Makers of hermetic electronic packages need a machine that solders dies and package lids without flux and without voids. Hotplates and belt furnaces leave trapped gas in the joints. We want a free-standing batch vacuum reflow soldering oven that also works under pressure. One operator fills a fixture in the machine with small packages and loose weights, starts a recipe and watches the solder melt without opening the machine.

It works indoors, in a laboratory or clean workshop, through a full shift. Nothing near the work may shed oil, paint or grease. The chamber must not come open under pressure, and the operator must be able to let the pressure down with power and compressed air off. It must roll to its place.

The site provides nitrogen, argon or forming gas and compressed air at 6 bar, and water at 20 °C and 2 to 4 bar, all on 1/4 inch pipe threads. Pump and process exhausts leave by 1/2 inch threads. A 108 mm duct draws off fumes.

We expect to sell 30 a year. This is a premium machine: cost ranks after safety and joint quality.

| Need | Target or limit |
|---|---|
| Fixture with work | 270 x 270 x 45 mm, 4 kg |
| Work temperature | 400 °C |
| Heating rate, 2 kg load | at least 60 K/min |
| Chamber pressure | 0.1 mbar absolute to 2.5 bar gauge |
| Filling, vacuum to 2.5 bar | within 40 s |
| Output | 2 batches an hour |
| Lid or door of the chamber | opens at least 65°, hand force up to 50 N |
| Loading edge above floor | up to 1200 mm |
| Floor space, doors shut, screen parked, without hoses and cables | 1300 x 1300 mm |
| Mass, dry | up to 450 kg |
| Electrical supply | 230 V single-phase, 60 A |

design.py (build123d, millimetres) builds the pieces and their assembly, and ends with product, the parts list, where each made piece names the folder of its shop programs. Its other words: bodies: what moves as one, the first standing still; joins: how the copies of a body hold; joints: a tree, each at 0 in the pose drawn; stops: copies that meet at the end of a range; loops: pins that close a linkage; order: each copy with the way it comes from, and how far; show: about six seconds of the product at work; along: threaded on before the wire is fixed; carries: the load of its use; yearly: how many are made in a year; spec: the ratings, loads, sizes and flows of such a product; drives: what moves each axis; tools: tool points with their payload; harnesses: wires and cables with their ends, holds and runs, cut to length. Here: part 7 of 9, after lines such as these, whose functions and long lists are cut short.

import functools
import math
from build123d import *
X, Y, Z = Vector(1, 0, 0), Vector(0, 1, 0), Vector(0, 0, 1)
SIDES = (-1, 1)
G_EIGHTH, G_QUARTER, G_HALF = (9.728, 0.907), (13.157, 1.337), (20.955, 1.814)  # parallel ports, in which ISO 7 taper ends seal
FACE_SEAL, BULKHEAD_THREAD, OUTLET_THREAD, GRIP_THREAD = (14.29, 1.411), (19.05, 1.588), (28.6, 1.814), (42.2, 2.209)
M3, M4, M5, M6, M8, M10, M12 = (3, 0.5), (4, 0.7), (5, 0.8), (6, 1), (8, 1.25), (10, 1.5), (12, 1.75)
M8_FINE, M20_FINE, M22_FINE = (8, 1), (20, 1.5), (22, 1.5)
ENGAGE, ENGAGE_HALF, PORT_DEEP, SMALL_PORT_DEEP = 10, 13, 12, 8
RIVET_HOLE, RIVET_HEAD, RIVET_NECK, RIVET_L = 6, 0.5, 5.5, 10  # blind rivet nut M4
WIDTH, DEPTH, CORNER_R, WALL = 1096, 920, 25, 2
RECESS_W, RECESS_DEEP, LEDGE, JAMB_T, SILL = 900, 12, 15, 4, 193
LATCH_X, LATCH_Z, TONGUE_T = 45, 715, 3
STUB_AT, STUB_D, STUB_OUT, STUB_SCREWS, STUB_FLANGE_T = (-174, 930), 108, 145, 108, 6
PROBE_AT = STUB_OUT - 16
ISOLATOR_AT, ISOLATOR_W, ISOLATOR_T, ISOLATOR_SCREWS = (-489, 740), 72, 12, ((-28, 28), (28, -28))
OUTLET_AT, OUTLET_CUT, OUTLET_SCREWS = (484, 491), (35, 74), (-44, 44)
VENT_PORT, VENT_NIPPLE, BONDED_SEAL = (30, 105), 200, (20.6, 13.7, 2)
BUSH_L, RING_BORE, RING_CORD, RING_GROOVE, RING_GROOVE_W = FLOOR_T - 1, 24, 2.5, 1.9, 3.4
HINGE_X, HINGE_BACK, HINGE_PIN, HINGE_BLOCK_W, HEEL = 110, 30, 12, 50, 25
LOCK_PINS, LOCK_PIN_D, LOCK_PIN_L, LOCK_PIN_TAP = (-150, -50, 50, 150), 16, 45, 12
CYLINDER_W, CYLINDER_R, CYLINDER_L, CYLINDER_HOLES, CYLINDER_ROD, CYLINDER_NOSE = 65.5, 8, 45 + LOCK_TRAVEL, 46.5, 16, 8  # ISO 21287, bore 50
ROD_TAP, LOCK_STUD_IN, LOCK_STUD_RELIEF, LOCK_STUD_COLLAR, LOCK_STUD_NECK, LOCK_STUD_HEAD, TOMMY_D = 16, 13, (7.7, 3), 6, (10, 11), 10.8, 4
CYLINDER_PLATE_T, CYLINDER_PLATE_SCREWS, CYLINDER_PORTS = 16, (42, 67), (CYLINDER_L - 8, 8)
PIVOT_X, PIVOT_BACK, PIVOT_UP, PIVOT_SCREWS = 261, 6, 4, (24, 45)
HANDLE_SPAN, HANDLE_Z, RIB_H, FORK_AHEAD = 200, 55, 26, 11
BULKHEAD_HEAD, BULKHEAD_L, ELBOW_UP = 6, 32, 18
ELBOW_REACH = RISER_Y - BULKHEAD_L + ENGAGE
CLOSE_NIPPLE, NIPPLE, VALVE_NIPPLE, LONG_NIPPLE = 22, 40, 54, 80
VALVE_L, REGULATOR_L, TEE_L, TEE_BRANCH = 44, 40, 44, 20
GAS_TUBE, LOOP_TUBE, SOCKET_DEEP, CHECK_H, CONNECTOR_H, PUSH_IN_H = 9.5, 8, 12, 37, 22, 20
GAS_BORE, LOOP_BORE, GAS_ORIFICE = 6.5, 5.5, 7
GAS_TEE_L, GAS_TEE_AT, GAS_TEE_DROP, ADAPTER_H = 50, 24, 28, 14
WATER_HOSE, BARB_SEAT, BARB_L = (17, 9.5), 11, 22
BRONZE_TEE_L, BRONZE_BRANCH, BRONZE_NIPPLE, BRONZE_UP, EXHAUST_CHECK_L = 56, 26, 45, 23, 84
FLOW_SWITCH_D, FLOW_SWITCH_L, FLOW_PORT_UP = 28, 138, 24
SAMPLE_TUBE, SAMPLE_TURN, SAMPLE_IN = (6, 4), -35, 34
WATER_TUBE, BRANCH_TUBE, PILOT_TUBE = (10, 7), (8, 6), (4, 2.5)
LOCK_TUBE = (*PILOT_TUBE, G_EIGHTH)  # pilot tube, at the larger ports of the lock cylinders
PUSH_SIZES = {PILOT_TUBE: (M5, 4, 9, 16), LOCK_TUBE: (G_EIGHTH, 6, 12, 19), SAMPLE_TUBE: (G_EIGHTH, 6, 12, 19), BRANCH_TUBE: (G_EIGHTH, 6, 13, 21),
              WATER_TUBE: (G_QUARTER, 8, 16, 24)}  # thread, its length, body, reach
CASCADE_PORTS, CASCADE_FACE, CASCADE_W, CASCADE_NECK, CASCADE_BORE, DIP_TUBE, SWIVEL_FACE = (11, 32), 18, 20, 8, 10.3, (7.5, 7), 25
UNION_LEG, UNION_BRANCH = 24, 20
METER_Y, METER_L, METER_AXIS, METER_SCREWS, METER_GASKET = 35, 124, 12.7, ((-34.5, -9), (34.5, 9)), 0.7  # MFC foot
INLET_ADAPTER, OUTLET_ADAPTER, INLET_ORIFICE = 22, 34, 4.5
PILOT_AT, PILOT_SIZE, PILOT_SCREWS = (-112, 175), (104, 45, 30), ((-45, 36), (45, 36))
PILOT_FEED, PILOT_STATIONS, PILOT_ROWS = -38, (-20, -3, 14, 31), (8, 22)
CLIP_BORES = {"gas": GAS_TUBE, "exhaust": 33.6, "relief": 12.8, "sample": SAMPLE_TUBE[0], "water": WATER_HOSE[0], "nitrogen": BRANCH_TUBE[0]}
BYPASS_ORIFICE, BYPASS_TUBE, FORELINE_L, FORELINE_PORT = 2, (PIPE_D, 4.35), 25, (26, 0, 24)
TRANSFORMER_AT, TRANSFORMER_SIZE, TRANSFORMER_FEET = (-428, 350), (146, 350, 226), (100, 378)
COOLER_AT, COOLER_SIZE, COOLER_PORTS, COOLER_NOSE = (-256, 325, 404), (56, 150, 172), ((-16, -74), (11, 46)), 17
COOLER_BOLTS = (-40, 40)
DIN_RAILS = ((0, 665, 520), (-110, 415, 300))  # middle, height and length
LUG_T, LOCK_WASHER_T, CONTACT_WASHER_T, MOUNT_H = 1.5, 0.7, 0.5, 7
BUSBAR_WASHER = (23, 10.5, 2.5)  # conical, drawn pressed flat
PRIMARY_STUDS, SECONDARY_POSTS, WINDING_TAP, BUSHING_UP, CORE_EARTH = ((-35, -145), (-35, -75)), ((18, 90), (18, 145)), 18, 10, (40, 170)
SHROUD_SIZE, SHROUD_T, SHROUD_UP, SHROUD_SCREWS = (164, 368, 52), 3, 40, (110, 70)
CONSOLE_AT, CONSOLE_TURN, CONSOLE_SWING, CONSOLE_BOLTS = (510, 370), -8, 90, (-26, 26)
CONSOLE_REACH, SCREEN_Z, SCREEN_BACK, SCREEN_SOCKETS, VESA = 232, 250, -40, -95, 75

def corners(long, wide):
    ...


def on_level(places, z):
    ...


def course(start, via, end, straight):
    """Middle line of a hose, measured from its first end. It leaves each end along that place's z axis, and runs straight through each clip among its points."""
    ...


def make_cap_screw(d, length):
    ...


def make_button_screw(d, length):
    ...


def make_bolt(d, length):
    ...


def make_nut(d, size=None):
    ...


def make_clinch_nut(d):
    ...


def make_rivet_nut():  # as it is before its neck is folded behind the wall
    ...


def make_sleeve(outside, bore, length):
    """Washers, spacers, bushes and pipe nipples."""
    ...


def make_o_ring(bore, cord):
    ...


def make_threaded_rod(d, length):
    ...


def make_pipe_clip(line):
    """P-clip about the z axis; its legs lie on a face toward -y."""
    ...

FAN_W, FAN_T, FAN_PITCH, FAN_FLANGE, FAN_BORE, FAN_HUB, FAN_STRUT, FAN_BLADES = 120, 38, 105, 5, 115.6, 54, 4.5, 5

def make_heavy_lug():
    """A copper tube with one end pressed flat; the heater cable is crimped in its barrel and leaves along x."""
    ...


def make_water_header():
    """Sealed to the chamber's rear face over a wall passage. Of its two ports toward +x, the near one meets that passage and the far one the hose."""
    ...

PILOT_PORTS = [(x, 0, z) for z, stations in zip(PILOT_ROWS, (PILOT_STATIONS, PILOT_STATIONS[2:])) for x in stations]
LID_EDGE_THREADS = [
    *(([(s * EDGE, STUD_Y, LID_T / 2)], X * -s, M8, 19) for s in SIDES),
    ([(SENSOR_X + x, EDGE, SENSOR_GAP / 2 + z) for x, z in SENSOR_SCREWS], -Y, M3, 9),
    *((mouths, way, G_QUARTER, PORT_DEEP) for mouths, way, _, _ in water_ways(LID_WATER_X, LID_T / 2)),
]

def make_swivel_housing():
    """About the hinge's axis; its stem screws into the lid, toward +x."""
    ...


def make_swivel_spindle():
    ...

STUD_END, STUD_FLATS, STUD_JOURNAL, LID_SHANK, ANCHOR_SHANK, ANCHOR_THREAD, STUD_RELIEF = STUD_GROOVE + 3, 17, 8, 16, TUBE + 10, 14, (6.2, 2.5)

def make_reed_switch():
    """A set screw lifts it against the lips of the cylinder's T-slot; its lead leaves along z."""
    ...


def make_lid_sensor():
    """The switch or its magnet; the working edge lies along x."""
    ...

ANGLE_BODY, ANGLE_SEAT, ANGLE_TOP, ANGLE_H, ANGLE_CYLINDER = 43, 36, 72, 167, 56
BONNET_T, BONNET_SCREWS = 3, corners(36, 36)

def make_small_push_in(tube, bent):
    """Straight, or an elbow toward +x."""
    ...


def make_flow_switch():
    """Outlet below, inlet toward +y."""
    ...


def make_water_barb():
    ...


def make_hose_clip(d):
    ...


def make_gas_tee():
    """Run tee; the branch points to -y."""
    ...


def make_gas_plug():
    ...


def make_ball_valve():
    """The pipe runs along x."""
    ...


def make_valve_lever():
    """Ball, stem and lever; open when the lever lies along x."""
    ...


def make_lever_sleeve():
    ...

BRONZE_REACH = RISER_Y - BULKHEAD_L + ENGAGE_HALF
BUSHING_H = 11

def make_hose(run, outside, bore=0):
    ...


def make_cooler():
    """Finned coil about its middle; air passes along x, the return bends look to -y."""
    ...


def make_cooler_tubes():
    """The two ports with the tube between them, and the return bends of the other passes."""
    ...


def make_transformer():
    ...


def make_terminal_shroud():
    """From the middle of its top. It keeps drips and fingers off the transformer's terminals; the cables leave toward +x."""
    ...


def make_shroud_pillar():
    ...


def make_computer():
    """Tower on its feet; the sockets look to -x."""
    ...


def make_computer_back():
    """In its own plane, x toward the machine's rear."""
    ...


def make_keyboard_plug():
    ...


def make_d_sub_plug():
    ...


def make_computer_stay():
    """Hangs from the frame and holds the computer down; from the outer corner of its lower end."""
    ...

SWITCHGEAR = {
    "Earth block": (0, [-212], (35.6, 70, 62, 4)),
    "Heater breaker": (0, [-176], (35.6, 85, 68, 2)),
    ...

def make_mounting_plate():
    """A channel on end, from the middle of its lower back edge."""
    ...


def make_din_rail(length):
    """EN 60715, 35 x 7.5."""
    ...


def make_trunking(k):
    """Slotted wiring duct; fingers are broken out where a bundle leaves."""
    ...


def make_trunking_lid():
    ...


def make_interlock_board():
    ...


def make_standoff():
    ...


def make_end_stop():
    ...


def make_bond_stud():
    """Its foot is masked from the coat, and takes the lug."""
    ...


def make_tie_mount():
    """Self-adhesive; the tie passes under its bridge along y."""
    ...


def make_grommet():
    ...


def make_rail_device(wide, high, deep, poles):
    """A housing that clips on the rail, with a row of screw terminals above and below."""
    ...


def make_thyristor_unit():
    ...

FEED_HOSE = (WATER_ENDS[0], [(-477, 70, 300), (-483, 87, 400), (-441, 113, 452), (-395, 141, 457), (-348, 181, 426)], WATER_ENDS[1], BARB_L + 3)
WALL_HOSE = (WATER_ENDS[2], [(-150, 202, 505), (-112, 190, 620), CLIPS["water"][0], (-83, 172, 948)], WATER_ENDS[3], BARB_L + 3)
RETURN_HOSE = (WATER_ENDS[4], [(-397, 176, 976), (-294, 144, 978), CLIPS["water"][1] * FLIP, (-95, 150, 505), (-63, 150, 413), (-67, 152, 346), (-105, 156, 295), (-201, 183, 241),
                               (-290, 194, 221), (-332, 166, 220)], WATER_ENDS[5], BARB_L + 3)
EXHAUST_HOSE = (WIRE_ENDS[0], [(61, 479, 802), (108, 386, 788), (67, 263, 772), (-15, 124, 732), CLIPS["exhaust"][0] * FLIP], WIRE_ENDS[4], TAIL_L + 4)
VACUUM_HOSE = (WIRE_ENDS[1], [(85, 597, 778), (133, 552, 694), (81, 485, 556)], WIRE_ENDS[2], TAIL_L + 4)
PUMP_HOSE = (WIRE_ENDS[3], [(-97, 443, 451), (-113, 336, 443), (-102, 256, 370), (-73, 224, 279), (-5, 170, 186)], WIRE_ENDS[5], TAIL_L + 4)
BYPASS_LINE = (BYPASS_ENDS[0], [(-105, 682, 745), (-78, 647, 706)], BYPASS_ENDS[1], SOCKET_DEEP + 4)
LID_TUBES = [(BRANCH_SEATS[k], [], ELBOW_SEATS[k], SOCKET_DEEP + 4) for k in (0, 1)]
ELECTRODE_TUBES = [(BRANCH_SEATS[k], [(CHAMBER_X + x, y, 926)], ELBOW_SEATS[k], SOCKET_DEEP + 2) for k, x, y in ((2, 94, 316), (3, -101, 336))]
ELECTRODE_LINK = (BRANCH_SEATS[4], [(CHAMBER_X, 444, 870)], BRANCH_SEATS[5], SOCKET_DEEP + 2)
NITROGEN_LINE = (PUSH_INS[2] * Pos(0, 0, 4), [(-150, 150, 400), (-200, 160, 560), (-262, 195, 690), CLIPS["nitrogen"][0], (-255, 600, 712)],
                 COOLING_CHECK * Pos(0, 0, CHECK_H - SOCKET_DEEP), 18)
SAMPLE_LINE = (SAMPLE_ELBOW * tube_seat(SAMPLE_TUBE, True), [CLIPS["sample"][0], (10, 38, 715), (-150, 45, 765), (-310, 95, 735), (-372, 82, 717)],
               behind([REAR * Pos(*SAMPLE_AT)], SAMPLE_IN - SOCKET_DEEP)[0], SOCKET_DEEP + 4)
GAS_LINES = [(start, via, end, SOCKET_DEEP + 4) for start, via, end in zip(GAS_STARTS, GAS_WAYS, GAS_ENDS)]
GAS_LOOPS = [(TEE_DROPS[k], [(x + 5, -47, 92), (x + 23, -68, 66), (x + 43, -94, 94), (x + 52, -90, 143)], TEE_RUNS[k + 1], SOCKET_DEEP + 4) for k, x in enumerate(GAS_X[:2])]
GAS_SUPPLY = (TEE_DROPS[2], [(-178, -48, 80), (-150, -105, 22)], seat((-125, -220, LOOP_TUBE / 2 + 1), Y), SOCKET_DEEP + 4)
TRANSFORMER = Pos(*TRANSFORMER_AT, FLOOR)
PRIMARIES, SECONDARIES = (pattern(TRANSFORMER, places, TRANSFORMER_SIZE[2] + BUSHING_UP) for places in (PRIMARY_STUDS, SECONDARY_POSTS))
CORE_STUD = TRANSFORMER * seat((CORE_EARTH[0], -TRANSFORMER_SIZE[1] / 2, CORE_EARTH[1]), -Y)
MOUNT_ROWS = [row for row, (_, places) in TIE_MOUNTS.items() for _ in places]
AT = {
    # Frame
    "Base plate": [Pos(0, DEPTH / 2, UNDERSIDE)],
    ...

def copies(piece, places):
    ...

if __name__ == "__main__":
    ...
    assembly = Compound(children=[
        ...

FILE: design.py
        *copies(make_gas_tee(), AT["Gas tee"]),  # Gas tee
        *copies(make_gas_plug(), AT["Gas plug"]),  # Gas plug
        *copies(make_hose(GAS_LOOPS[0], LOOP_TUBE, LOOP_BORE), AT["Gas loop one"]),  # Gas loop one
        *copies(make_hose(GAS_LOOPS[1], LOOP_TUBE, LOOP_BORE), AT["Gas loop two"]),  # Gas loop two
        *copies(make_hose(GAS_SUPPLY, LOOP_TUBE, LOOP_BORE), AT["Gas supply tube"]),  # Gas supply tube
        *copies(make_ball_valve(), AT["Ball valve"]),  # Ball valve
        *copies(make_valve_lever(), AT["Valve lever"]),  # Valve lever
        *copies(make_lever_sleeve(), AT["Lever sleeve"]),  # Lever sleeve
        *copies(make_flow_switch(), AT["Flow switch"]),  # Flow switch
        *copies(make_water_barb(), AT["Water barb"]),  # Water barb
        *copies(make_sleeve(WATER_HOSE[0] + 2, WATER_HOSE[1], 4), AT["Barb collar"]),  # Barb collar
        *copies(make_hose(FEED_HOSE, *WATER_HOSE), AT["Feed hose"]),  # Feed hose
        *copies(make_hose(WALL_HOSE, *WATER_HOSE), AT["Wall hose"]),  # Wall hose
        *copies(make_hose(RETURN_HOSE, *WATER_HOSE), AT["Return hose"]),  # Return hose
        *copies(make_hose_clip(WATER_HOSE[0]), AT["Water clip"]),  # Water clip
        *copies(make_water_header(), AT["Water header"]),  # Water header
        *copies(make_o_ring(RING_BORE, RING_CORD), AT["Header seal"]),  # Header seal
        *copies(make_cap_screw(5, 60), AT["Header screw"]),  # Header screw
        *copies(make_swivel_housing(), AT["Swivel housing"]),  # Swivel housing
        *copies(make_swivel_spindle(), AT["Swivel spindle"]),  # Swivel spindle
        *copies(make_small_push_in(WATER_TUBE, bent=False), AT["Branch fitting"]),  # Branch fitting
        *copies(make_small_push_in(WATER_TUBE, bent=True), AT["Branch elbow"]),  # Branch elbow
        *copies(make_small_push_in(BRANCH_TUBE, bent=False), AT["Pilot feed fitting"]),  # Pilot feed fitting
        *copies(make_hose(LID_TUBES[0], *WATER_TUBE), AT["Lid supply tube"]),  # Lid supply tube
        *copies(make_hose(LID_TUBES[1], *WATER_TUBE), AT["Lid return tube"]),  # Lid return tube
        *copies(make_hose(ELECTRODE_TUBES[0], *WATER_TUBE), AT["Electrode supply tube"]),  # Electrode supply tube
        *copies(make_hose(ELECTRODE_TUBES[1], *WATER_TUBE), AT["Electrode return tube"]),  # Electrode return tube
        *copies(make_hose(ELECTRODE_LINK, *WATER_TUBE), AT["Electrode link tube"]),  # Electrode link tube
        *copies(make_pipe_clip("gas"), AT["Gas line clip"]),  # Gas line clip
        *copies(make_pipe_clip("exhaust"), AT["Exhaust line clip"]),  # Exhaust line clip
        *copies(make_pipe_clip("relief"), AT["Relief line clip"]),  # Relief line clip
        *copies(make_pipe_clip("sample"), AT["Sample line clip"]),  # Sample line clip
        *copies(make_pipe_clip("water"), AT["Water line clip"]),  # Water line clip
        *copies(make_pipe_clip("nitrogen"), AT["Nitrogen line clip"]),  # Nitrogen line clip
        *copies(make_button_screw(4, 16), AT["Clip screw"]),  # Clip screw
        *copies(make_rivet_nut(), AT["Rivet nut"]),  # Rivet nut
        *copies(make_cooler(), AT["Cooler"]),  # Cooler
        *copies(make_cooler_tubes(), AT["Cooler tubes"]),  # Cooler tubes
        *copies(make_cap_screw(6, 12), AT["Cooler bolt"]),  # Cooler bolt
        *copies(make_cap_screw(4, 12), AT["Cooler fan screw"]),  # Cooler fan screw
        *copies(make_transformer(), AT["Transformer"]),  # Transformer
        *copies(make_terminal_shroud(), AT["Terminal shroud"]),  # Terminal shroud
        *copies(make_shroud_pillar(), AT["Shroud pillar"]),  # Shroud pillar
        *copies(make_button_screw(4, 10), AT["Shroud screw"]),  # Shroud screw
        *copies(make_computer(), AT["Computer"]),  # Computer
        *copies(make_computer_back(), AT["Computer back"]),  # Computer back
        *copies(make_keyboard_plug(), AT["Keyboard plug"]),  # Keyboard plug
        *copies(make_d_sub_plug(), AT["Serial plug"]),  # Serial plug
        *copies(make_d_sub_plug(), AT["Video plug"]),  # Video plug
        *copies(make_computer_stay(), AT["Computer stay"]),  # Computer stay
        *copies(make_mounting_plate(), AT["Mounting plate"]),  # Mounting plate
        *copies(make_cap_screw(6, 12), AT["Mounting bolt"]),  # Mounting bolt
        *copies(make_nut(6), AT["Mounting nut"]),  # Mounting nut
        *copies(make_din_rail(DIN_RAILS[0][2]), AT["DIN rail"]),  # DIN rail
        *copies(make_din_rail(DIN_RAILS[1][2]), AT["Short DIN rail"]),  # Short DIN rail
        *copies(make_button_screw(4, 6), AT["Rail screw"]),  # Rail screw
        *copies(make_clinch_nut(4), AT["Clinch nut"]),  # Clinch nut
        *copies(make_clinch_nut(3), AT["Small clinch nut"]),  # Small clinch nut
        *copies(make_end_stop(), AT["End stop"]),  # End stop
        *copies(make_trunking(0), AT["Upper trunking"]),  # Upper trunking
        *copies(make_trunking(1), AT["Middle trunking"]),  # Middle trunking
        *copies(make_trunking(2), AT["Lower trunking"]),  # Lower trunking
        *copies(make_trunking_lid(), AT["Trunking lid"]),  # Trunking lid
        *copies(make_button_screw(4, 8), AT["Trunking screw"]),  # Trunking screw
        *copies(make_interlock_board(), AT["Interlock board"]),  # Interlock board
        *copies(make_standoff(), AT["Standoff"]),  # Standoff
        *copies(make_button_screw(3, 6), AT["Board screw"]),  # Board screw
        *copies(make_tie_mount(), AT["Tie mount"]),  # Tie mount
        *copies(make_grommet(), AT["Grommet"]),  # Grommet
        *copies(make_reed_switch(), AT["Reed switch"]),  # Reed switch
        *copies(make_threaded_rod(3, 4), AT["Reed screw"]),  # Reed screw
        *copies(make_lid_sensor(), AT["Lid sensor"]),  # Lid sensor
        *copies(make_lid_sensor(), AT["Lid magnet"]),  # Lid magnet
        *copies(make_button_screw(3, 10), AT["Sensor screw"]),  # Sensor screw
        *copies(make_bond_stud(), AT["Bond stud"]),  # Bond stud
        *copies(make_sleeve(11, 6.4, LOCK_WASHER_T), AT["Lock washer"]),  # Lock washer
        *copies(make_nut(6), AT["Lug nut"]),  # Lug nut
        *copies(make_heavy_lug(), AT["Heavy lug"]),  # Heavy lug
        *copies(make_sleeve(*BUSBAR_WASHER), AT["Heavy lug washer"]),  # Heavy lug washer
        *copies(make_bolt(10, 20), AT["Heavy lug bolt"]),  # Heavy lug bolt
        *copies(make_button_screw(6, 12), AT["Lug screw"]),  # Lug screw
        *copies(make_rail_device(*SWITCHGEAR["Heater breaker"][2]), AT["Heater breaker"]),  # Heater breaker
        *copies(make_rail_device(*SWITCHGEAR["Branch breaker"][2]), AT["Branch breaker"]),  # Branch breaker
        *copies(make_rail_device(*SWITCHGEAR["Outlet breaker"][2]), AT["Outlet breaker"]),  # Outlet breaker
        *copies(make_rail_device(*SWITCHGEAR["Heater contactor"][2]), AT["Heater contactor"]),  # Heater contactor
        *copies(make_rail_device(*SWITCHGEAR["Pump contactor"][2]), AT["Pump contactor"]),  # Pump contactor
        *copies(make_thyristor_unit(), AT["Thyristor unit"]),  # Thyristor unit
        *copies(make_rail_device(*SWITCHGEAR["Power supply"][2]), AT["Power supply"]),  # Power supply
        *copies(make_rail_device(*SWITCHGEAR["Safety relay"][2]), AT["Safety relay"]),  # Safety relay
        *copies(make_rail_device(*SWITCHGEAR["Temperature limiter"][2]), AT["Temperature limiter"]),  # Temperature limiter
        *copies(make_rail_device(*SWITCHGEAR["Controller"][2]), AT["Controller"]),  # Controller
        *copies(make_rail_device(*SWITCHGEAR["Analogue module"][2]), AT["Analogue module"]),  # Analogue module
        *copies(make_rail_device(*SWITCHGEAR["Earth block"][2]), AT["Earth block"]),  # Earth block
    ])


# ---------------------------------------------------------------- product

S235, DC01, STAINLESS, ALUMINIUM, SHEET_ALUMINIUM = "mild steel S235", "steel DC01", "stainless steel 304", "aluminium 6061-T6", "aluminium 5052-H32"
CREAM, GREY, LIGHT_GREY, PUTTY = "#d9d8d0 paint", "#a3a6ae paint", "#b9bcc1 paint", "#c9c7c6 paint"
BLUE, SMOKE = "#24479c plastic", "#a9ada6 plastic"
CASTOR = "plate-mount swivel castor 128 high, wheel 100 x 40, 250 kg"
BRAKED_CASTOR = CASTOR + ", polyurethane tread, with foot brake"
FAN = "axial fan 120 x 38 with brushless motor, 24 V 6.7 W, 185 m3/h"
LATCH = "quarter-turn cam latch with wing knob, M22"
ISOLATOR = "padlockable main switch handle, red on yellow 72 x 72, 0-1"
GRIP = "cord grip 1-1/4 NPT with wire mesh, for cable 26"
STOP = "latching emergency stop button, mushroom 40, 2 NC, 24 V"
PIVOT = "stud-mount pivot hinge 14 wide, stainless"
CONSOLE = "monitor and keyboard swing arm with friction pivot, VESA 75"
MONITOR = "15 inch monitor, 230 V 20 W, VESA 75"
ANALYSER = "portable moisture analyser, rechargeable"
GAS_SPRING = "gas spring 8/18, eyes 305 apart, stroke 100, 400 N, damped both ways"
CYLINDER = "compact air cylinder ISO 21287, bore 50, stroke 30, double-acting, rod tapped M10, magnetic piston"
ANGLE_VALVE = "bellows angle valve KF25 with air cylinder of bore 50, spring to close against 5 bar"
KF_RING = "KF25 seal: stainless centering ring and FKM O-ring 28 x 5"
KF_CLAMP = "hinged two-piece clamp KF25 with wing nut"
DRY_PUMP = "dry multi-stage Roots vacuum pump 14 m3/h, KF25, 230 V 550 W"
SOLENOID = "solenoid valve 2/2, Rp1/4, closed at rest, 24 V 10 W"
BYPASS = "vacuum solenoid valve 2/2, stainless, Rp1/4, orifice 2, FKM, closed at rest, 24 V 10 W"
INLET = "vacuum solenoid valve 2/2, stainless, Rp1/4, orifice 4.5, FKM, closed at rest, 24 V 10 W"
HAND_VENT = "ball valve Rp1/4, female, lever, stainless, PTFE seats, vacuum to 20 bar"
COMPOUND_GAUGE = "back-entry compound pressure gauge 40, -1 to 4 bar, R1/4, stainless"
GAUGE = "back-entry pressure gauge 40, 0 to 10 bar, R1/4"
PUSH_IN = "push-in fitting R1/4, 8 mm tube"
BALL_VALVE = "ball valve Rp1/4, female, lever"
BARB = "push-on hose barb R1/4 x 9.5"
COMPUTER = "tower computer, 230 V 250 W"
COOLER = "finned-tube water to air cooler 172 x 150, Rp1/4"
WIRE_HOSE_NAME, WATER_HOSE_NAME = "wire-reinforced vacuum hose 32 x 25", "push-on water hose 17 x 9.5"
SWIVEL = "water swivel elbow R1/4 x G1/4, 10 bar, FKM seals"
METER = "mass flow controller 1/4 face seal, 100 slm nitrogen, 24 V 5 W, 4-20 mA"  # fills the chamber from vacuum to 2.8 bar in 32 s
PILOT = "pilot valve island, four 3/2 solenoid valves vented at rest, without manual override, two on twin outlets, 24 V 1 W each"


def thread(is_male, size, start, end):
    """Its ends are points, or heights on the z axis."""
    start, end = ([0, 0, p] if isinstance(p, (int, float)) else list(p) for p in (start, end))
    return {"male": is_male, "d": size[0], "pitch": size[1], "from": start, "to": end}


male, female = functools.partial(thread, True), functools.partial(thread, False)


def both_ends(size, low, high, kind=female):
    deep = 1 + (ENGAGE if size == G_QUARTER else ENGAGE_HALF)
    return kind(size, low, low + deep), kind(size, high, high - deep)


def made(material, finish, *threads):
    return {"material": material, "finish": finish, **({"threads": list(threads)} if threads else {})}


def bought(name, material, finish, grams, *threads):
    return {"bought": name, "grams": grams, **made(material, finish, *threads)}


def standard(name, finish=None):
    return {"bought": name, **({"finish": finish} if finish else {})}


def o_ring(size):
    return {"bought": f"ORING {size}", "material": "rubber FKM"}


def fitting(name, material, grams):
    return bought(name, material, material, grams, male(G_QUARTER, 0, -ENGAGE))


def nipple(length, material="brass"):
    return bought(f"pipe nipple R1/4 x {length}", material, material, round(0.7 * length), *both_ends(G_QUARTER, 0, length, male))


def pull_dowel():
    return bought("hardened pull dowel 16 m6 x 45, tapped M8, with air flat, ISO 8735", "bearing steel 100Cr6", "steel", 66, female(M8, LOCK_PIN_L, LOCK_PIN_L - LOCK_PIN_TAP))


def hose_clip(size, grams):
    return bought(f"worm-drive hose clip {size}", STAINLESS, "stainless", grams)


def hose(name, run, material, finish, grams_a_metre):
    length = round(course(*run).length)
    return bought(f"{name}, {length} long", material, finish, round(grams_a_metre * length / 1000))


def push_in(tube, bent, grams):
    size, length, _, _ = PUSH_SIZES[tube]
    thread = {M5: "M5", G_EIGHTH: "G1/8", G_QUARTER: "G1/4"}[size]
    return bought(f"metal push-in {'elbow' if bent else 'connector'} {thread}, {tube[0]} mm tube", "brass", "nickel", grams, male(size, 0, -length))


def pipe_clip(line):
    return bought(f"nylon P-clip, bore {CLIP_BORES[line]:g}, for M4", "PA6", "black plastic", round(1 + CLIP_BORES[line] / 12, 1))


def port(size, mouth, way, deep=SMALL_PORT_DEEP):
    return female(size, mouth, Vector(mouth) + way * deep)


def device(name, grams, finish="light grey plastic"):
    return bought(name, "PA6", finish, grams)


def every(*pieces):
    return [f"{piece}-{k + 1}" for piece in pieces for k in range(len(AT[piece]))]


def some(piece, *numbers):
    return [f"{piece}-{k}" for k in numbers]


def nth(number, *pieces):
    return [f"{piece}-{number}" for piece in pieces]

def mounts(*rows):
    """The numbers of the tie mounts in these rows."""
    return [k for k, row in enumerate(MOUNT_ROWS, 1) if row in rows]


TRANSFORMER_THREADS = [kind(size, *((TRANSFORMER.inverse() * stud * Pos(0, 0, z)).position for z in (0, reach)))
                       for studs, kind, size, reach in (([*PRIMARIES, CORE_STUD], male, M6, 12), (SECONDARIES, female, M10, -WINDING_TAP)) for stud in studs]

PIECES = {
    # Frame
    "Base plate": made(S235, CREAM),
    "Runner": made(S235, CREAM),
    "Post": made(S235, CREAM),
    "Cooler post": made(S235, CREAM),
    "Cross beam": made(S235, CREAM),
    "Middle beam": made(S235, CREAM),
    "Chamber rail": made(S235, CREAM),
    "Rail sleeve": made(S235, CREAM),
    "Board rail": made(S235, CREAM),
    "Upright": made(S235, CREAM),
    "Top rail": made(S235, CREAM),
    "Deck rail": made(S235, CREAM),
    "Console rail": made(S235, CREAM),
    "Castor plate": bought(CASTOR, "zinc steel", "zinc steel", 295),
    "Castor fork": bought(CASTOR, "zinc steel", "zinc steel", 304),
    "Castor wheel": bought(CASTOR, "PA6", "black plastic", 245),
    "Braked castor plate": bought(BRAKED_CASTOR, "zinc steel", "zinc steel", 295),
    "Braked castor fork": bought(BRAKED_CASTOR, "zinc steel", "zinc steel", 362),
    "Braked castor wheel": bought(BRAKED_CASTOR, "PA6", "black plastic", 245),
    "Brake pedal": bought(BRAKED_CASTOR, "zinc steel", "black paint", 62),
    "Castor bolt": standard("ISO4017 M8x20"),
    "Castor nut": standard("ISO7040 M8"),
    # Walls, panels and doors
    "Rear wall": made(DC01, CREAM),
    "Front wall": made(DC01, CREAM),
    "Side wall": made(DC01, CREAM),
    "Head jamb": made(S235, CREAM),
    "Long jamb": made(S235, CREAM),
    "Short jamb": made(S235, CREAM),
    "Tall jamb": made(S235, CREAM),
    "Side jamb": made(S235, CREAM),
    "Switch tab": made(DC01, CREAM),
    "Clip bridge": made(S235, CREAM),
    "Panel switch": bought("panel interlock switch, plunger, 24 V 5 A, 6.3 tabs", "PA6", "light grey plastic", 30, *(female(M3, (0, y, 0), (0, y, -8)) for y in (-11, 11))),
    "Panel switch screw": standard("ISO7380 M3x8"),
    "Rear panel": made(DC01, CREAM),
    "Vent mesh": bought("flattened expanded steel 12.7 x 29.5 x 1.2, cut 768 x 134", DC01, CREAM, 440),
    "Rear panel screw": standard("ISO7380 M4x8", "stainless"),
    "Fan frame": bought(FAN, "pbt, glass-filled", "black plastic", 180),
    "Fan rotor": bought(FAN, "pbt, glass-filled", "black plastic", 124),
    "Fan guard": bought("wire finger guard for 120 fan", "steel", "chrome", 35),
    "Fan screw": standard("ISO7380 M4x16", "stainless"),
    "Fan nut": standard("ISO10511 M4"),
    "Side panel": made(DC01, CREAM),
    "Side panel screw": standard("ISO7380 M4x8", "stainless"),
    "Contact washer": bought("toothed lock washer DIN 6798 A 4.3", STAINLESS, "stainless", 0.15),
    "Left door": made(DC01, CREAM),
    "Right door": made(DC01, CREAM),
    "Left hinge pin": bought("weld-on lift-off hinge 60, left, pin half", S235, CREAM, 35),
    "Left hinge socket": bought("weld-on lift-off hinge 60, left, socket half", S235, CREAM, 25),
    "Right hinge pin": bought("weld-on lift-off hinge 60, right, pin half", S235, CREAM, 35),
    "Right hinge socket": bought("weld-on lift-off hinge 60, right, socket half", S235, CREAM, 25),
    "Latch housing": bought(LATCH, "zinc", "chrome", 35, male(M22_FINE, 0, -14)),
    "Latch cam": bought(LATCH, "zinc", "black paint", 50, female(M5, 0.2 - RECESS_DEEP - JAMB_T - TONGUE_T, 9 - RECESS_DEEP - JAMB_T)),
    "Latch tongue": bought("flat tongue 33 for quarter-turn latch, square 8", "zinc steel", "zinc steel", 15),
    "Tongue screw": bought("hex flange bolt M5 x 10, class 8.8, zinc plated, DIN 6921", "zinc steel", "zinc steel", 4, male(M5, -1.6, -10)),
    "Latch nut": bought("panel nut M22 x 1.5", "zinc steel", "zinc steel", 10, female(M22_FINE, 0, 5)),
    # Rear wall fittings
    "Isolator plate": bought(ISOLATOR, "PA6", "#f0b814 plastic", 45),
    "Isolator knob": bought(ISOLATOR, "PA6", "#c8141e plastic", 40),
    "Isolator body": bought("load-break switch 63 A 3-pole, panel mount", "PA6", "dark grey plastic", 260, *(female(M4, (x, y, -WALL), (x, y, -14)) for x, y in ISOLATOR_SCREWS)),
    "Isolator screw": standard("ISO7380 M4x20"),
    "Sample port": bought("PVDF bulkhead quick coupling 3/4-16, self-sealing, 6 mm tube", "PVDF", "white plastic", 28, male(BULKHEAD_THREAD, 0, -20)),
    "Blanking plate": made(STAINLESS, "stainless"),
    "Blanking screw": standard("ISO7380 M4x8", "stainless"),
    "Rating plate": made(SHEET_ALUMINIUM, "aluminium"),
    "Data socket": bought("flanged panel socket, USB A and RJ45", "PA6", "black plastic", 35),
    "Data socket screw": standard("ISO7380 M3x8", "stainless"),
    "Service outlet": bought("duplex outlet NEMA 6-15R, 250 V 15 A", "PA6", "white plastic", 70, *(female(M3, (0, y, -WALL), (0, y, -6)) for y in OUTLET_SCREWS)),
    "Outlet screw": standard("ISO7380 M3x8", "stainless"),
    "Earth stud": standard("ISO7380 M6x20", "stainless"),
    "Earth nut": standard("ISO4032 M6"),
    "Cord grip": bought(GRIP, "aluminium", "aluminium", 130, male(GRIP_THREAD, 0, -14)),
    "Grip mesh": bought(GRIP, STAINLESS, "stainless", 17),
    "Grip nut": bought("conduit locknut 1-1/4", "zinc steel", "zinc steel", 30, female(GRIP_THREAD, 0, 6)),
    "Supply cord": bought("rubber supply cable 3 x 16 mm2, 600 V", "rubber CR", "black rubber", 430),
    # Hood
    "Hood": made(DC01, GREY),
    "Hood corner": made(DC01, GREY),
    "Hood cap": bought("weld-in ball corner R28 x 2, pressed steel", DC01, GREY, 18),
    "Hood bar": made(S235, GREY),
    "Hood bolt": standard("ISO4762 M6x10"),
    "Hinge apron": made(STAINLESS, "stainless"),
    "Apron screw": standard("ISO7380 M4x8", "stainless"),
    "Exhaust tube": made(S235, "black paint", female(M8_FINE, (0, -STUB_D / 2, PROBE_AT), (0, WALL - STUB_D / 2, PROBE_AT))),
    "Exhaust flange": made(S235, "black paint"),
    "Exhaust screw": standard("ISO7380 M6x10", "stainless"),
    "Draught probe": bought("static pressure probe M8 x 1, 4 mm tail", "brass", "brass", 20, male(M8_FINE, 0, -8)),
    "Probe nut": standard("ISO4035 M8x1", "blackened steel"),
    "Draught tube": bought("silicone tube 6 x 4", "silicone", "clear", 12),
    "Draught switch": bought("differential air pressure switch 20 to 200 Pa, 24 V", "PA6", "black plastic", 75),
    "Draught switch screw": standard("ISO7380 M4x16"),
    "Stop button body": bought(STOP, "PA6", "yellow plastic", 40, male(M22_FINE, 0, -14)),
    "Stop button head": bought(STOP, "PA6", "red plastic", 15),
    "Start button": bought("push button 22 mm, 24 V, 1 NO", "PA6", "green plastic", 40, male(M22_FINE, 0, -14)),
    "Button nut": bought("panel nut M22 x 1.5", "zinc steel", "zinc steel", 10, female(M22_FINE, 0, 5)),
    # Lid cover
    "Cover": made(SHEET_ALUMINIUM, LIGHT_GREY),
    "Left cheek": made(SHEET_ALUMINIUM, LIGHT_GREY),
    "Right cheek": made(SHEET_ALUMINIUM, LIGHT_GREY),
    "Cover fork": made(SHEET_ALUMINIUM, LIGHT_GREY),
    "Cover rib": made(SHEET_ALUMINIUM, LIGHT_GREY),
    "Cover window": made("PC", "clear"),
    "Cover handle": bought("bow handle 200, M6", "aluminium", "black anodised", 80, *(female(M6, (s * HANDLE_SPAN / 2, 0, 0), (s * HANDLE_SPAN / 2, 0, 14)) for s in SIDES)),
    "Handle screw": standard("ISO7380 M6x20"),
    "Pivot foot": bought(PIVOT, STAINLESS, "stainless", 12, male(M6, -7, -18)),
    "Pivot leaf": bought(PIVOT, STAINLESS, "stainless", 25, *(female(M4, (0, 8, z - PIVOT_UP), (0, 12, z - PIVOT_UP)) for z in PIVOT_SCREWS)),
    "Pivot nut": standard("ISO7040 M6"),
    "Pivot screw": standard("ISO7380 M4x6", "blackened steel"),
    # Console, and what rests on the hood
    "Console base": bought(CONSOLE, "aluminium", PUTTY, 220, *(female(M8, (0, y, 0), (0, y, 15)) for y in CONSOLE_BOLTS)),
    "Console arm": bought(CONSOLE, "aluminium", PUTTY, 1900),
    "Keyboard tray": bought(CONSOLE, "steel", "#b09c8a paint", 1100),
    "Console bolt": standard("ISO4762 M8x16"),
    "Screen": bought(MONITOR, "ABS", "#e4e2e4 plastic", 2400, *(female(M4, (x, y, 0), (x, y, 9)) for x, y in corners(VESA, VESA))),
    "Screen glass": bought(MONITOR, "glass", "black plastic", 350),
    "Screen screw": standard("ISO7380 M4x10"),
    "Keyboard": bought("compact PS/2 keyboard", "ABS", "light grey plastic", 380),
    "Analyser": bought(ANALYSER, "steel", "#b4b9ba paint", 1600),
    "Analyser foot": bought("self-adhesive rubber foot 24 x 8", "rubber", "black rubber", 4),
    "Duct elbow": bought("adjustable duct elbow 175", "galvanised steel DX51D", "zinc steel", 450),
    # Chamber and hot zone
    "Chamber": made(ALUMINIUM, "aluminium"),
    "Chamber spacer": made(S235, CREAM),
    "Chamber bolt": standard("ISO4762 M10x30"),
    "Lid seal": bought("O-ring 456 x 6.99 FKM, 60 Shore A", "rubber FKM", "black rubber", 103),
    "Port stub": made(ALUMINIUM, "aluminium"),
    "Pipe plug": bought("socket pipe plug R1/4", STAINLESS, "stainless", 10, male(G_QUARTER, 0, -ENGAGE)),
    "Electrode": made("copper OFHC", "copper"),
    "Electrode bush": made("PEEK", "#b8a583 plastic"),
    "Electrode washer": made("PEEK", "#b8a583 plastic"),
    "Electrode nut": standard("ISO4035 M20x1.5", "brass"),
    "Electrode flag": made("copper ETP", "tin"),
    "Flag stud": bought("knurled press-in busbar stud M10 x 25", "phosphor bronze", "bronze", 22, male(M10, 0, 2 * M10[0])),
    "Flag washer": bought("conical washer M10, DIN 6796, A2", STAINLESS, "stainless", 6.5),
    "Flag nut": standard("ISO4032 M10", "stainless"),
    "Cascade": bought("cascade water junction R1/4, ports G1/4, with thin stainless dip tube 7.5 x 70", "brass", "brass", 165, male(G_QUARTER, 0, -CASCADE_NECK), *(port(G_QUARTER, (CASCADE_FACE, 0, z), -X, ENGAGE) for z in CASCADE_PORTS)),
    "Electrode seal": o_ring("26x2.5"),
    "Washer seal": o_ring("26x2.5"),
    "Washer collar": bought("alumina tube 44 x 37, 10 long", "ceramic Al2O3", "white plastic", 17),
    "Ceramic post": made("ceramic BN", "white plastic"),
    "Floor shield": made(STAINLESS, "stainless"),
    "Cooling tube": made(STAINLESS, "stainless"),
    "Cooling foot": made(STAINLESS, "stainless"),
    "Cooling gland": fitting("bored-through compression fitting R1/4 x 6.35, PTFE ferrules", STAINLESS, 35),  # these slip off again, so that tubes, shield and posts lift out
    "Cooling elbow": bought("compression union elbow 6.35, PTFE ferrules", STAINLESS, "stainless", 55),
    "Cooling link": made(STAINLESS, "stainless"),
    "Cooling tee": bought("compression tee 6.35, branch Rp1/4 female", STAINLESS, "stainless", 75, port(G_QUARTER, (0, 0, -UNION_BRANCH), Z, ENGAGE + 1)),
    "Cooling check valve": fitting("check valve R1/4 x 8 compression, opens at 1.7 bar", STAINLESS, 60),
    "Heater": made("graphite", "graphite"),
    "Heater washer": standard("ISO7089 M8", "stainless"),
    "Heater disc": bought("disc spring 16 x 8.2 x 0.9, Inconel 718", "nickel alloy 718", "stainless", 1.1),
    "Heater screw": bought("vented hexagon screw M8 x 16, silver-plated A4", "stainless steel 316", "stainless", 11, male(M8, 0, -16)),
    "Work plate": made("graphite", "graphite"),
    "Boat": made("graphite", "graphite"),
    "Package": {**bought("hybrid package 40 x 30 x 5 with lid and gold-tin preform", "nickel alloy Kovar", "gold", 20), "prop": True},
    "Boat pillar": made(STAINLESS, "stainless"),
    "Weight holder": made("graphite", "graphite"),
    "Weight": made(STAINLESS, "stainless"),
    "Thermocouple": bought("mineral-insulated thermocouple wire probe K, 1.5 x 270, bendable Inconel 600 sheath, 1100 C, with cable", "nickel alloy 625", "stainless", 12),
    "Probe leaf": {**made("nickel alloy 625", "stainless"), "flexible": True},
    "Leaf screw": standard("ISO7380 M3x4", "stainless"),
    "Probe gland": fitting("probe sealing gland R1/4 x 1.5, FKM ferrule, vacuum to 20 bar", STAINLESS, 45),
    "Bonded seal": bought("bonded sealing washer G1/4, stainless with FKM lip", STAINLESS, "stainless", 2.5),
    "Pressure transmitter": bought("pressure transmitter G1/4, 0 to 10 bar absolute, 4-20 mA, M12", STAINLESS, "stainless", 80, male(G_QUARTER, 0, -12)),
    "Pressure switch": bought("diaphragm pressure switch G1/4, stainless, contact opens over 50 mbar gauge and closes under 40, proof from vacuum to 10 bar, 24 V 2 A, M12",
                              STAINLESS, "stainless", 300, male(G_QUARTER, 0, -12)),
    "Vacuum gauge": bought("vacuum gauge KF25, Pirani", STAINLESS, "stainless", 120),
    # Lid, hinges and locks
    "Lid": made(ALUMINIUM, "aluminium", *(port(size, mouths[0], way, deep) for mouths, way, size, deep in LID_EDGE_THREADS[:2])),
    "Lid shield": made(STAINLESS, "stainless"),
    "Shield spacer": made(STAINLESS, "stainless"),
    "Shield washer": bought("large washer M4, ISO 7093, A2", STAINLESS, "stainless", 0.8),
    "Shield screw": bought("vented button screw M4 x 16, A2", STAINLESS, "stainless", 2, male(M4, 0, -16)),
    "Viewport seal": o_ring("58x3"),
    "Viewport glass": bought("quartz window 76 x 12", "quartz glass", "clear", 120),
    "Viewport cushion": bought("flat gasket 76 x 54 x 1, PTFE", "PTFE", "white plastic", 5),
    "Viewport ring": made(ALUMINIUM, "aluminium"),
    "Viewport screw": standard("ISO4762 M5x30"),
    "Hinge block": made(ALUMINIUM, "aluminium"),
    "Hinge block screw": standard("ISO4762 M8x60"),
    "Lid arm": made(ALUMINIUM, "aluminium"),
    "Lid arm screw": standard("ISO4762 M8x35"),
    "Hinge bush": made("bronze CuSn12", "bronze"),
    "Hinge pin": made("stainless steel 303", "stainless"),
    "Hinge clip": standard("DIN6799 9"),
    "Lid stud": made("stainless steel 303", "stainless", male(M8, -STUD_RELIEF[1], -LID_SHANK)),
    "Anchor stud": made("stainless steel 303", "stainless", male(M8, ANCHOR_THREAD - ANCHOR_SHANK, -ANCHOR_SHANK)),
    "Anchor nut": standard("ISO7040 M8"),
    "Stud clip": standard("DIN6799 6"),
    "Gas spring tube": bought(GAS_SPRING, S235, "black paint", 108),
    "Gas spring rod": bought(GAS_SPRING, "steel C35", "chrome", 76),
    "Lift lug": made(ALUMINIUM, "aluminium"),
    "Lift pin": standard("ISO2338 8x28"),
    "Lift lug screw": standard("ISO4762 M6x20"),
    "Lock pin": pull_dowel(),
    "Lock roller": made("stainless steel 420", "stainless"),
    "Roller bush": bought("dry-running polymer plain bush 16 E10 x 18 x 15, friction under 0.15, 100 MPa", "PEEK", "black plastic", 1.2),
    "Hook bar": made("wear steel 450 HB", "blackened steel"),
    "Guide pin": pull_dowel(),
    "Thrust washer": made("acetal (POM)", "white plastic"),
    "Keeper washer": bought("mudguard washer 8.4 x 35 x 2, A2", STAINLESS, "stainless", 14),
    "Keeper bolt": standard("ISO7380 M8x12", "stainless"),
    "Cylinder plate": made(ALUMINIUM, "aluminium"),
    "Cylinder plate screw": standard("ISO4762 M8x30"),
    "Lock cylinder": bought(CYLINDER, "aluminium", "aluminium", 540, *(port(G_EIGHTH, (0, -CYLINDER_W / 2, z), Y) for z in CYLINDER_PORTS)),
    "Lock rod": bought(CYLINDER, "stainless steel", "stainless", 118, female(M10, -CYLINDER_NOSE, ROD_TAP - CYLINDER_NOSE)),
    "Lock stud": made("stainless steel 303", "stainless", male(M10, -LOCK_STUD_RELIEF[1], -LOCK_STUD_IN)),
    "Cylinder screw": standard("ISO4762 M6x90"),
    # Vacuum and exhaust
    "Angle valve body": bought(ANGLE_VALVE, STAINLESS, "stainless", 143),
    "Angle valve actuator": bought(ANGLE_VALVE, "aluminium", "black anodised", 330, female(M5, ANGLE_H, ANGLE_H - 6), *(port(M3, mouth, Z, 7) for mouth in on_level(BONNET_SCREWS, ANGLE_TOP))),
    "Angle valve poppet": bought(ANGLE_VALVE, STAINLESS, "stainless", 55),
    "Bonnet screw": bought(ANGLE_VALVE, STAINLESS, "stainless", 0.6, male(M3, 0, -8)),
    "Centering ring": bought(KF_RING, STAINLESS, "stainless", 7.6),
    "Centering seal": bought(KF_RING, "rubber FKM", "black rubber", 3.8),
    "Overpressure ring": bought("KF25 overpressure ring", STAINLESS, "stainless", 6),
    "KF clamp": bought(KF_CLAMP, "aluminium", "aluminium", 26),
    "KF clamp bolt": bought(KF_CLAMP, "zinc steel", "zinc steel", 14),
    "Trap clamp": bought(KF_CLAMP + ", black", "aluminium", "black anodised", 26),
    "Trap clamp bolt": bought(KF_CLAMP + ", black", "zinc steel", "red plastic", 14),
    "KF hose tail": bought("barbed hose adapter KF25 x 25", STAINLESS, "stainless", 70),
    "Foreline tail": bought("barbed hose adapter KF25 x 25 with Rp1/4 side port", STAINLESS, "stainless", 115, port(G_QUARTER, FORELINE_PORT, -X, ENGAGE + 1)),
    "Bypass nipple": nipple(NIPPLE, STAINLESS),
    "Bypass valve": bought(BYPASS, STAINLESS, "stainless", 205, *both_ends(G_QUARTER, -VALVE_L / 2, VALVE_L / 2)),
    "Bypass coil": bought(BYPASS, "epoxy and copper", "#2c4a38 plastic", 260),
    "Bypass gland": fitting("compression fitting R1/4 x 6.35", STAINLESS, 37),
    "Bypass tube": hose("hard PU vacuum tube 6.35 x 4.35, natural", BYPASS_LINE, "TPU", "#e6e6e0 plastic", 20),
    "KF elbow": bought("long-radius elbow KF25, legs 50", STAINLESS, "stainless", 150),
    "Pump": bought(DRY_PUMP, "aluminium and cast iron", "dark grey paint", 22000),
    "Pump cover": bought(DRY_PUMP, "ABS", "#ececec plastic", 420),
    "Pump plug": bought(DRY_PUMP, "zinc", "nickel", 90),
    "Unit bolt": bought("hex flange bolt M6 x 10, class 8.8, zinc plated, DIN 6921", "zinc steel", "zinc steel", 7, male(M6, -2, -10)),
    "Trap": bought("foreline flux trap KF25, with foot", STAINLESS, "stainless", 2400),
    "Trap adapter": bought("adapter KF25 to Rp1/2 female", STAINLESS, "stainless", 80, female(G_HALF, 26, 12)),
    "Trap tail": bought("hose tail R1/2 x 20", "brass", "brass", 75, male(G_HALF, 0, -ENGAGE_HALF)),
    "Trap stand": made(DC01, "black paint"),
    "Trap bolt": standard("ISO4762 M6x12"),
    "Trap nut": standard("ISO4032 M6"),
    "Floor screw": standard("ISO4762 M6x8"),
    "Exhaust hose": hose("wire-reinforced silicone pressure hose 32 x 25, 6 bar, 200 C", EXHAUST_HOSE, "silicone", SMOKE, 500),
    "Vacuum hose": hose(WIRE_HOSE_NAME, VACUUM_HOSE, "TPE", SMOKE, 500),
    "Pump hose": hose(WIRE_HOSE_NAME, PUMP_HOSE, "TPE", SMOKE, 500),
    "Hose clip": hose_clip("25-40", 13),
    "Exhaust bulkhead": bought("bulkhead coupling Rp1/2", "bronze", "copper", 130, male(OUTLET_THREAD, 0, -BULKHEAD_L), *both_ends(G_HALF, -BULKHEAD_L, BULKHEAD_HEAD)),
    "Exhaust bulkhead nut": bought("bulkhead nut 1-1/8-14", "brass", "brass", 28, female(OUTLET_THREAD, 0, 7)),
    "Hose tail": bought("hose tail R1/2 x 25", "bronze", "copper", 95, male(G_HALF, 0, -ENGAGE_HALF)),
    "Bronze elbow": bought("street elbow R1/2", "bronze", "bronze", 160, male(G_HALF, X * (BRONZE_REACH - ENGAGE_HALF), X * BRONZE_REACH), female(G_HALF, BRONZE_UP, BRONZE_UP - 14)),
    "Bronze nipple": bought("pipe nipple R1/2 x 45", "bronze", "copper", 60, *both_ends(G_HALF, 0, BRONZE_NIPPLE, male)),
    "Bronze tee": bought("tee Rp1/2", "bronze", "bronze", 230, *both_ends(G_HALF, -BRONZE_TEE_L / 2, BRONZE_TEE_L / 2), female(G_HALF, X * BRONZE_BRANCH, X * 12)),
    "Reducing bush": bought("reducing bush R1/2 to G1/8", "brass", "brass", 60, male(G_HALF, 0, -ENGAGE_HALF), port(G_EIGHTH, (0, 0, BUSHING_H), -Z)),
    "Sample elbow": push_in(SAMPLE_TUBE, True, 22),
    "Sample tube": hose("PU tube 6 x 4, natural", SAMPLE_LINE, "TPU", "#e6e6e0 plastic", 19),
    "Exhaust check valve": bought("in-line poppet check valve Rp1/2 female, spring-loaded, FKM seat, opens at 0.02 bar, for any position", STAINLESS, "stainless", 380, *both_ends(G_HALF, 0, EXHAUST_CHECK_L)),
    "Relief valve": bought("relief valve 2.8 bar, Rp1/4 to 12.7 tube", STAINLESS, "stainless", 280, female(G_QUARTER, 0, 11)),
    "Relief elbow": bought("compression elbow R1/2 x 12.7", "brass", "brass", 140, male(G_HALF, 0, X * -ENGAGE_HALF)),
    "Relief pipe": made("copper", "copper"),
    "Vent pipe": nipple(VENT_NIPPLE, STAINLESS),
    "Vent tee": bought("tee Rp1/4, stainless", STAINLESS, "stainless", 90, *both_ends(G_QUARTER, -TEE_L / 2, TEE_L / 2), female(G_QUARTER, Y * TEE_BRANCH, Y * 9)),
    "Chamber gauge": bought(COMPOUND_GAUGE, STAINLESS, "stainless", 70, male(G_QUARTER, 0, -ENGAGE)),
    "Chamber dial": bought(COMPOUND_GAUGE, "aluminium", "white paint", 4),
    "Vent nipple": nipple(VALVE_NIPPLE, STAINLESS),
    "Vent valve": bought(HAND_VENT, STAINLESS, "stainless", 90, *(female(G_QUARTER, X * s * VALVE_L / 2, X * s * 11) for s in SIDES)),
    "Vent lever": bought(HAND_VENT, STAINLESS, "stainless", 35),
    "Vent silencer": bought("sintered silencer Rp1/4, female", "bronze", "bronze", 25, female(G_QUARTER, 0, ENGAGE + 1)),
    "Vent post": made(ALUMINIUM, "aluminium"),
    "Vent clamp": bought("half of a pipe clamp DIN 3015-1, group 2, for 1/4 pipe, aluminium", "aluminium", "aluminium", 44),
    "Vent clamp screw": standard("ISO4762 M6x40"),
    # Gas, air and water
    "Bulkhead": bought("bulkhead coupling Rp1/4", "brass", "brass", 65, male(BULKHEAD_THREAD, 0, -BULKHEAD_L), *both_ends(G_QUARTER, -BULKHEAD_L, BULKHEAD_HEAD)),
    "Bulkhead nut": bought("bulkhead nut 3/4-16", "brass", "brass", 14, female(BULKHEAD_THREAD, 0, 6)),
    "Street elbow": bought("long street elbow R1/4", "brass", "brass", 80, male(G_QUARTER, X * (ELBOW_REACH - ENGAGE), X * ELBOW_REACH), female(G_QUARTER, ELBOW_UP, ELBOW_UP - 11)),
    "Nipple": nipple(NIPPLE),
    "Close nipple": nipple(CLOSE_NIPPLE),
    "Long nipple": nipple(LONG_NIPPLE),
    "Valve nipple": nipple(VALVE_NIPPLE),
    "Relief nipple": nipple(LONG_NIPPLE, STAINLESS),
    "Solenoid valve": bought(SOLENOID, "brass", "brass", 210, *both_ends(G_QUARTER, -VALVE_L / 2, VALVE_L / 2)),
    "Solenoid coil": bought(SOLENOID, "epoxy and copper", "#2c4a38 plastic", 260),
    "Check valve": fitting("check valve R1/4 x 9.5 compression", "brass", 65),
    "Gas tube one": hose("PU tube 9.5 x 6.5", GAS_LINES[0], "TPU", "black plastic", 45),
    "Gas tube two": hose("PU tube 9.5 x 6.5", GAS_LINES[1], "TPU", "black plastic", 45),
    "Gas tube three": hose("PU tube 9.5 x 6.5", GAS_LINES[2], "TPU", "black plastic", 45),
    "Gas manifold": made(ALUMINIUM, "aluminium"),
    "Tube connector": fitting("compression fitting R1/4 x 9.5", STAINLESS, 40),
    "Gas panel": made("galvanised steel DX51D", "zinc steel"),
    "Gas panel bolt": standard("ISO4762 M6x12"),
    "Gas panel nut": standard("ISO4032 M6"),
    "Manifold screw": standard("ISO4762 M5x12"),
    "Manifold washer": standard("ISO7089 M5"),
    "Flow controller block": bought(METER, "stainless steel 316", "stainless", 581, *(male(FACE_SEAL, (s * 60.5, 0, METER_AXIS), (s * 49, 0, METER_AXIS)) for s in SIDES), *(port(M4, mouth, Z, 7) for mouth in on_level(METER_SCREWS, 0))),
    "Flow controller case": bought(METER, "aluminium sheet and electronics", "grey paint", 300),
    "Flow controller screw": standard("ISO7380 M4x8"),
    "Face seal gasket": bought("face seal gasket 1/4, stainless", "stainless steel 316", "stainless", 0.5),
    "Inlet adapter": bought("adapter, female face seal to male R1/4", STAINLESS, "stainless", 60, female(FACE_SEAL, -12, 0), male(G_QUARTER, INLET_ADAPTER, INLET_ADAPTER + ENGAGE)),
    "Outlet adapter": bought("adapter, female face seal to 6.35 compression", STAINLESS, "stainless", 55, female(FACE_SEAL, -12, 0)),
    "Gas pipe": made(STAINLESS, "stainless"),
    "Gas gland": fitting("compression fitting R1/4 x 6.35", STAINLESS, 37),
    "Inlet nipple": nipple(NIPPLE, STAINLESS),
    "Inlet valve": bought(INLET, STAINLESS, "stainless", 205, *both_ends(G_QUARTER, -VALVE_L / 2, VALVE_L / 2)),
    "Inlet coil": bought(INLET, "epoxy and copper", "#2c4a38 plastic", 260),
    "Pilot base": bought(PILOT, "aluminium", "aluminium", 300, *(port(M5, mouth, Y, 6) for mouth in PILOT_PORTS), port(G_EIGHTH, (PILOT_FEED, 0, PILOT_SIZE[2] / 2), Y), port(G_EIGHTH, Vector(PILOT_SIZE) / 2, -X)),
    "Pilot valve": bought(PILOT, "PBT and copper", "light grey plastic", 55),
    "Pilot screw": standard("ISO4762 M4x35"),
    "Silencer": bought("sintered silencer G1/8", "bronze", "bronze", 9, male(G_EIGHTH, 0, -6)),
    "Pilot fitting": push_in(PILOT_TUBE, False, 6),
    "Pilot elbow": push_in(PILOT_TUBE, True, 10),
    "Lock elbow": push_in(LOCK_TUBE, True, 18),
    "Regulator": bought("miniature pressure regulator Rp1/4, 0.3 to 7 bar", "zinc", "black paint", 140, *both_ends(G_QUARTER, -REGULATOR_L / 2, REGULATOR_L / 2)),
    "Gauge tee": bought("tee Rp1/4", "brass", "brass", 95, *both_ends(G_QUARTER, -TEE_L / 2, TEE_L / 2), female(G_QUARTER, Y * TEE_BRANCH, Y * 9)),
    "Gauge": bought(GAUGE, "steel", "dark grey paint", 65, male(G_QUARTER, 0, -ENGAGE)),
    "Gauge dial": bought(GAUGE, "aluminium", "white paint", 4),
    "Push in fitting": fitting(PUSH_IN, "brass", 22),
    "Push in collar": bought(PUSH_IN, "acetal (POM)", "#f03c28 plastic", 0.8),
    "Nitrogen tube": bought("PU tube 8 x 6, natural", "TPU", "#e6e6e0 plastic", 9),
    "Nitrogen line": hose("PU tube 8 x 6", NITROGEN_LINE, "TPU", "black plastic", 27),
    "Gas adapter": bought("adapter R1/4 male to female", "brass", "brass", 30, male(G_QUARTER, 0, -ENGAGE), female(G_QUARTER, ADAPTER_H, 3)),
    "Gas tee": fitting("compression run tee R1/4 x 8", "brass", 85),
    "Gas plug": bought("plug for 8 compression fitting", "brass", "brass", 8),
    "Gas loop one": bought("PU tube 8 x 5.5, 240 long", "TPU", "black plastic", 9),
    "Gas loop two": bought("PU tube 8 x 5.5, 245 long", "TPU", "black plastic", 9),
    "Gas supply tube": bought("PU tube 8 x 5.5", "TPU", "black plastic", 9),
    "Ball valve": bought(BALL_VALVE, "brass", "nickel", 95, *(female(G_QUARTER, X * s * VALVE_L / 2, X * s * 11) for s in SIDES)),
    "Valve lever": bought(BALL_VALVE, STAINLESS, "stainless", 35),
    "Lever sleeve": bought(BALL_VALVE, "PVC", "#f2d818 plastic", 4),
    "Flow switch": bought("water flow switch 4 L/min, Rp1/4, reed contact 24 V", "brass", "brass", 520, female(G_QUARTER, 0, 11), female(G_QUARTER, (0, TEE_BRANCH, FLOW_PORT_UP), (0, 9, FLOW_PORT_UP))),
    "Water barb": fitting(BARB, "brass", 30),
    "Barb collar": bought(BARB, "PP", "#e0dc30 plastic", 1),
    "Feed hose": hose(WATER_HOSE_NAME, FEED_HOSE, "rubber EPDM", BLUE, 190),
    "Wall hose": hose(WATER_HOSE_NAME, WALL_HOSE, "rubber EPDM", BLUE, 190),
    "Return hose": hose(WATER_HOSE_NAME, RETURN_HOSE, "rubber EPDM", BLUE, 190),
    "Water clip": hose_clip("12-20", 9),
    "Water header": made(ALUMINIUM, "aluminium"),
    "Header seal": o_ring("24x2.5"),
    "Header screw": standard("ISO4762 M5x60", "stainless"),
    "Swivel housing": bought(SWIVEL, "brass", "nickel", 95, male(G_QUARTER, X * HINGE_BACK, X * (HINGE_BACK + ENGAGE))),
    "Swivel spindle": bought(SWIVEL, STAINLESS, "stainless", 40, port(G_QUARTER, (0, 0, SWIVEL_FACE), -Z, ENGAGE)),
    "Branch fitting": push_in(WATER_TUBE, False, 24),
    "Branch elbow": push_in(WATER_TUBE, True, 40),
    "Pilot feed fitting": push_in(BRANCH_TUBE, False, 15),
    "Lid supply tube": hose("ether PU tube 10 x 7, blue", LID_TUBES[0], "TPU", BLUE, 48),
    "Lid return tube": hose("ether PU tube 10 x 7, red", LID_TUBES[1], "TPU", "red plastic", 48),
    "Electrode supply tube": hose("ether PU tube 10 x 7, blue", ELECTRODE_TUBES[0], "TPU", BLUE, 48),
    "Electrode return tube": hose("ether PU tube 10 x 7, red", ELECTRODE_TUBES[1], "TPU", "red plastic", 48),
    "Electrode link tube": hose("ether PU tube 10 x 7, blue", ELECTRODE_LINK, "TPU", BLUE, 48),
    "Gas line clip": pipe_clip("gas"),
    "Exhaust line clip": pipe_clip("exhaust"),
    "Relief line clip": pipe_clip("relief"),
    "Sample line clip": pipe_clip("sample"),
    "Water line clip": pipe_clip("water"),
    "Nitrogen line clip": pipe_clip("nitrogen"),
    "Clip screw": standard("ISO7380 M4x16"),
    "Rivet nut": bought("blind rivet nut M4, reduced head, sheet 0.5-3, steel", "zinc steel", "zinc steel", 1.1, female(M4, -RIVET_NECK, -RIVET_L)),
    "Cooler": bought(COOLER, "aluminium", "aluminium", 900, *(female(M4, (28, y, z), (18, y, z)) for y, z in corners(FAN_PITCH, FAN_PITCH)), *(female(M6, (-28, -55, z), (-16, -55, z)) for z in COOLER_BOLTS)),
    "Cooler tubes": bought(COOLER, "copper", "copper", 275, *(female(G_QUARTER, (x, -92, z), (x, -81, z)) for x, z in COOLER_PORTS)),
    "Cooler bolt": standard("ISO4762 M6x12"),
    "Cooler fan screw": standard("ISO4762 M4x12"),
    # Power and control
    "Transformer": bought("encapsulated transformer 230/42 V, 10 kVA at 50% duty, with thermal cut-out", "steel and copper", "#7d8486 paint", 55000, *TRANSFORMER_THREADS,
                          *(port(M4, mouth, -Z, 10) for mouth in on_level(corners(*SHROUD_SCREWS), TRANSFORMER_SIZE[2]))),
    "Terminal shroud": made("PC V0", "clear"),
    "Shroud pillar": bought("hexagon standoff M4 x 40, male and female", "brass", "nickel", 18, male(M4, 0, -8), female(M4, SHROUD_UP, SHROUD_UP - 10)),
    "Shroud screw": standard("ISO7380 M4x10", "stainless"),
    "Computer": bought(COMPUTER, "steel", "black paint", 7000),
    "Computer back": bought(COMPUTER, "zinc steel", "zinc steel", 300),
    "Keyboard plug": bought("moulded mini-DIN 6 plug of the keyboard's lead", "PVC", "#3f9c8c plastic", 8),
    "Serial plug": bought("moulded D-sub 9 plug of the controller's serial lead", "PVC", "#1f5f66 plastic", 24),
    "Video plug": bought("moulded VGA plug of the screen's lead", "PVC", "#27357e plastic", 24),
    "Computer stay": made(DC01, CREAM),
    "Mounting plate": made("galvanised steel DX51D", "zinc steel"),
    "Mounting bolt": standard("ISO4762 M6x12"),
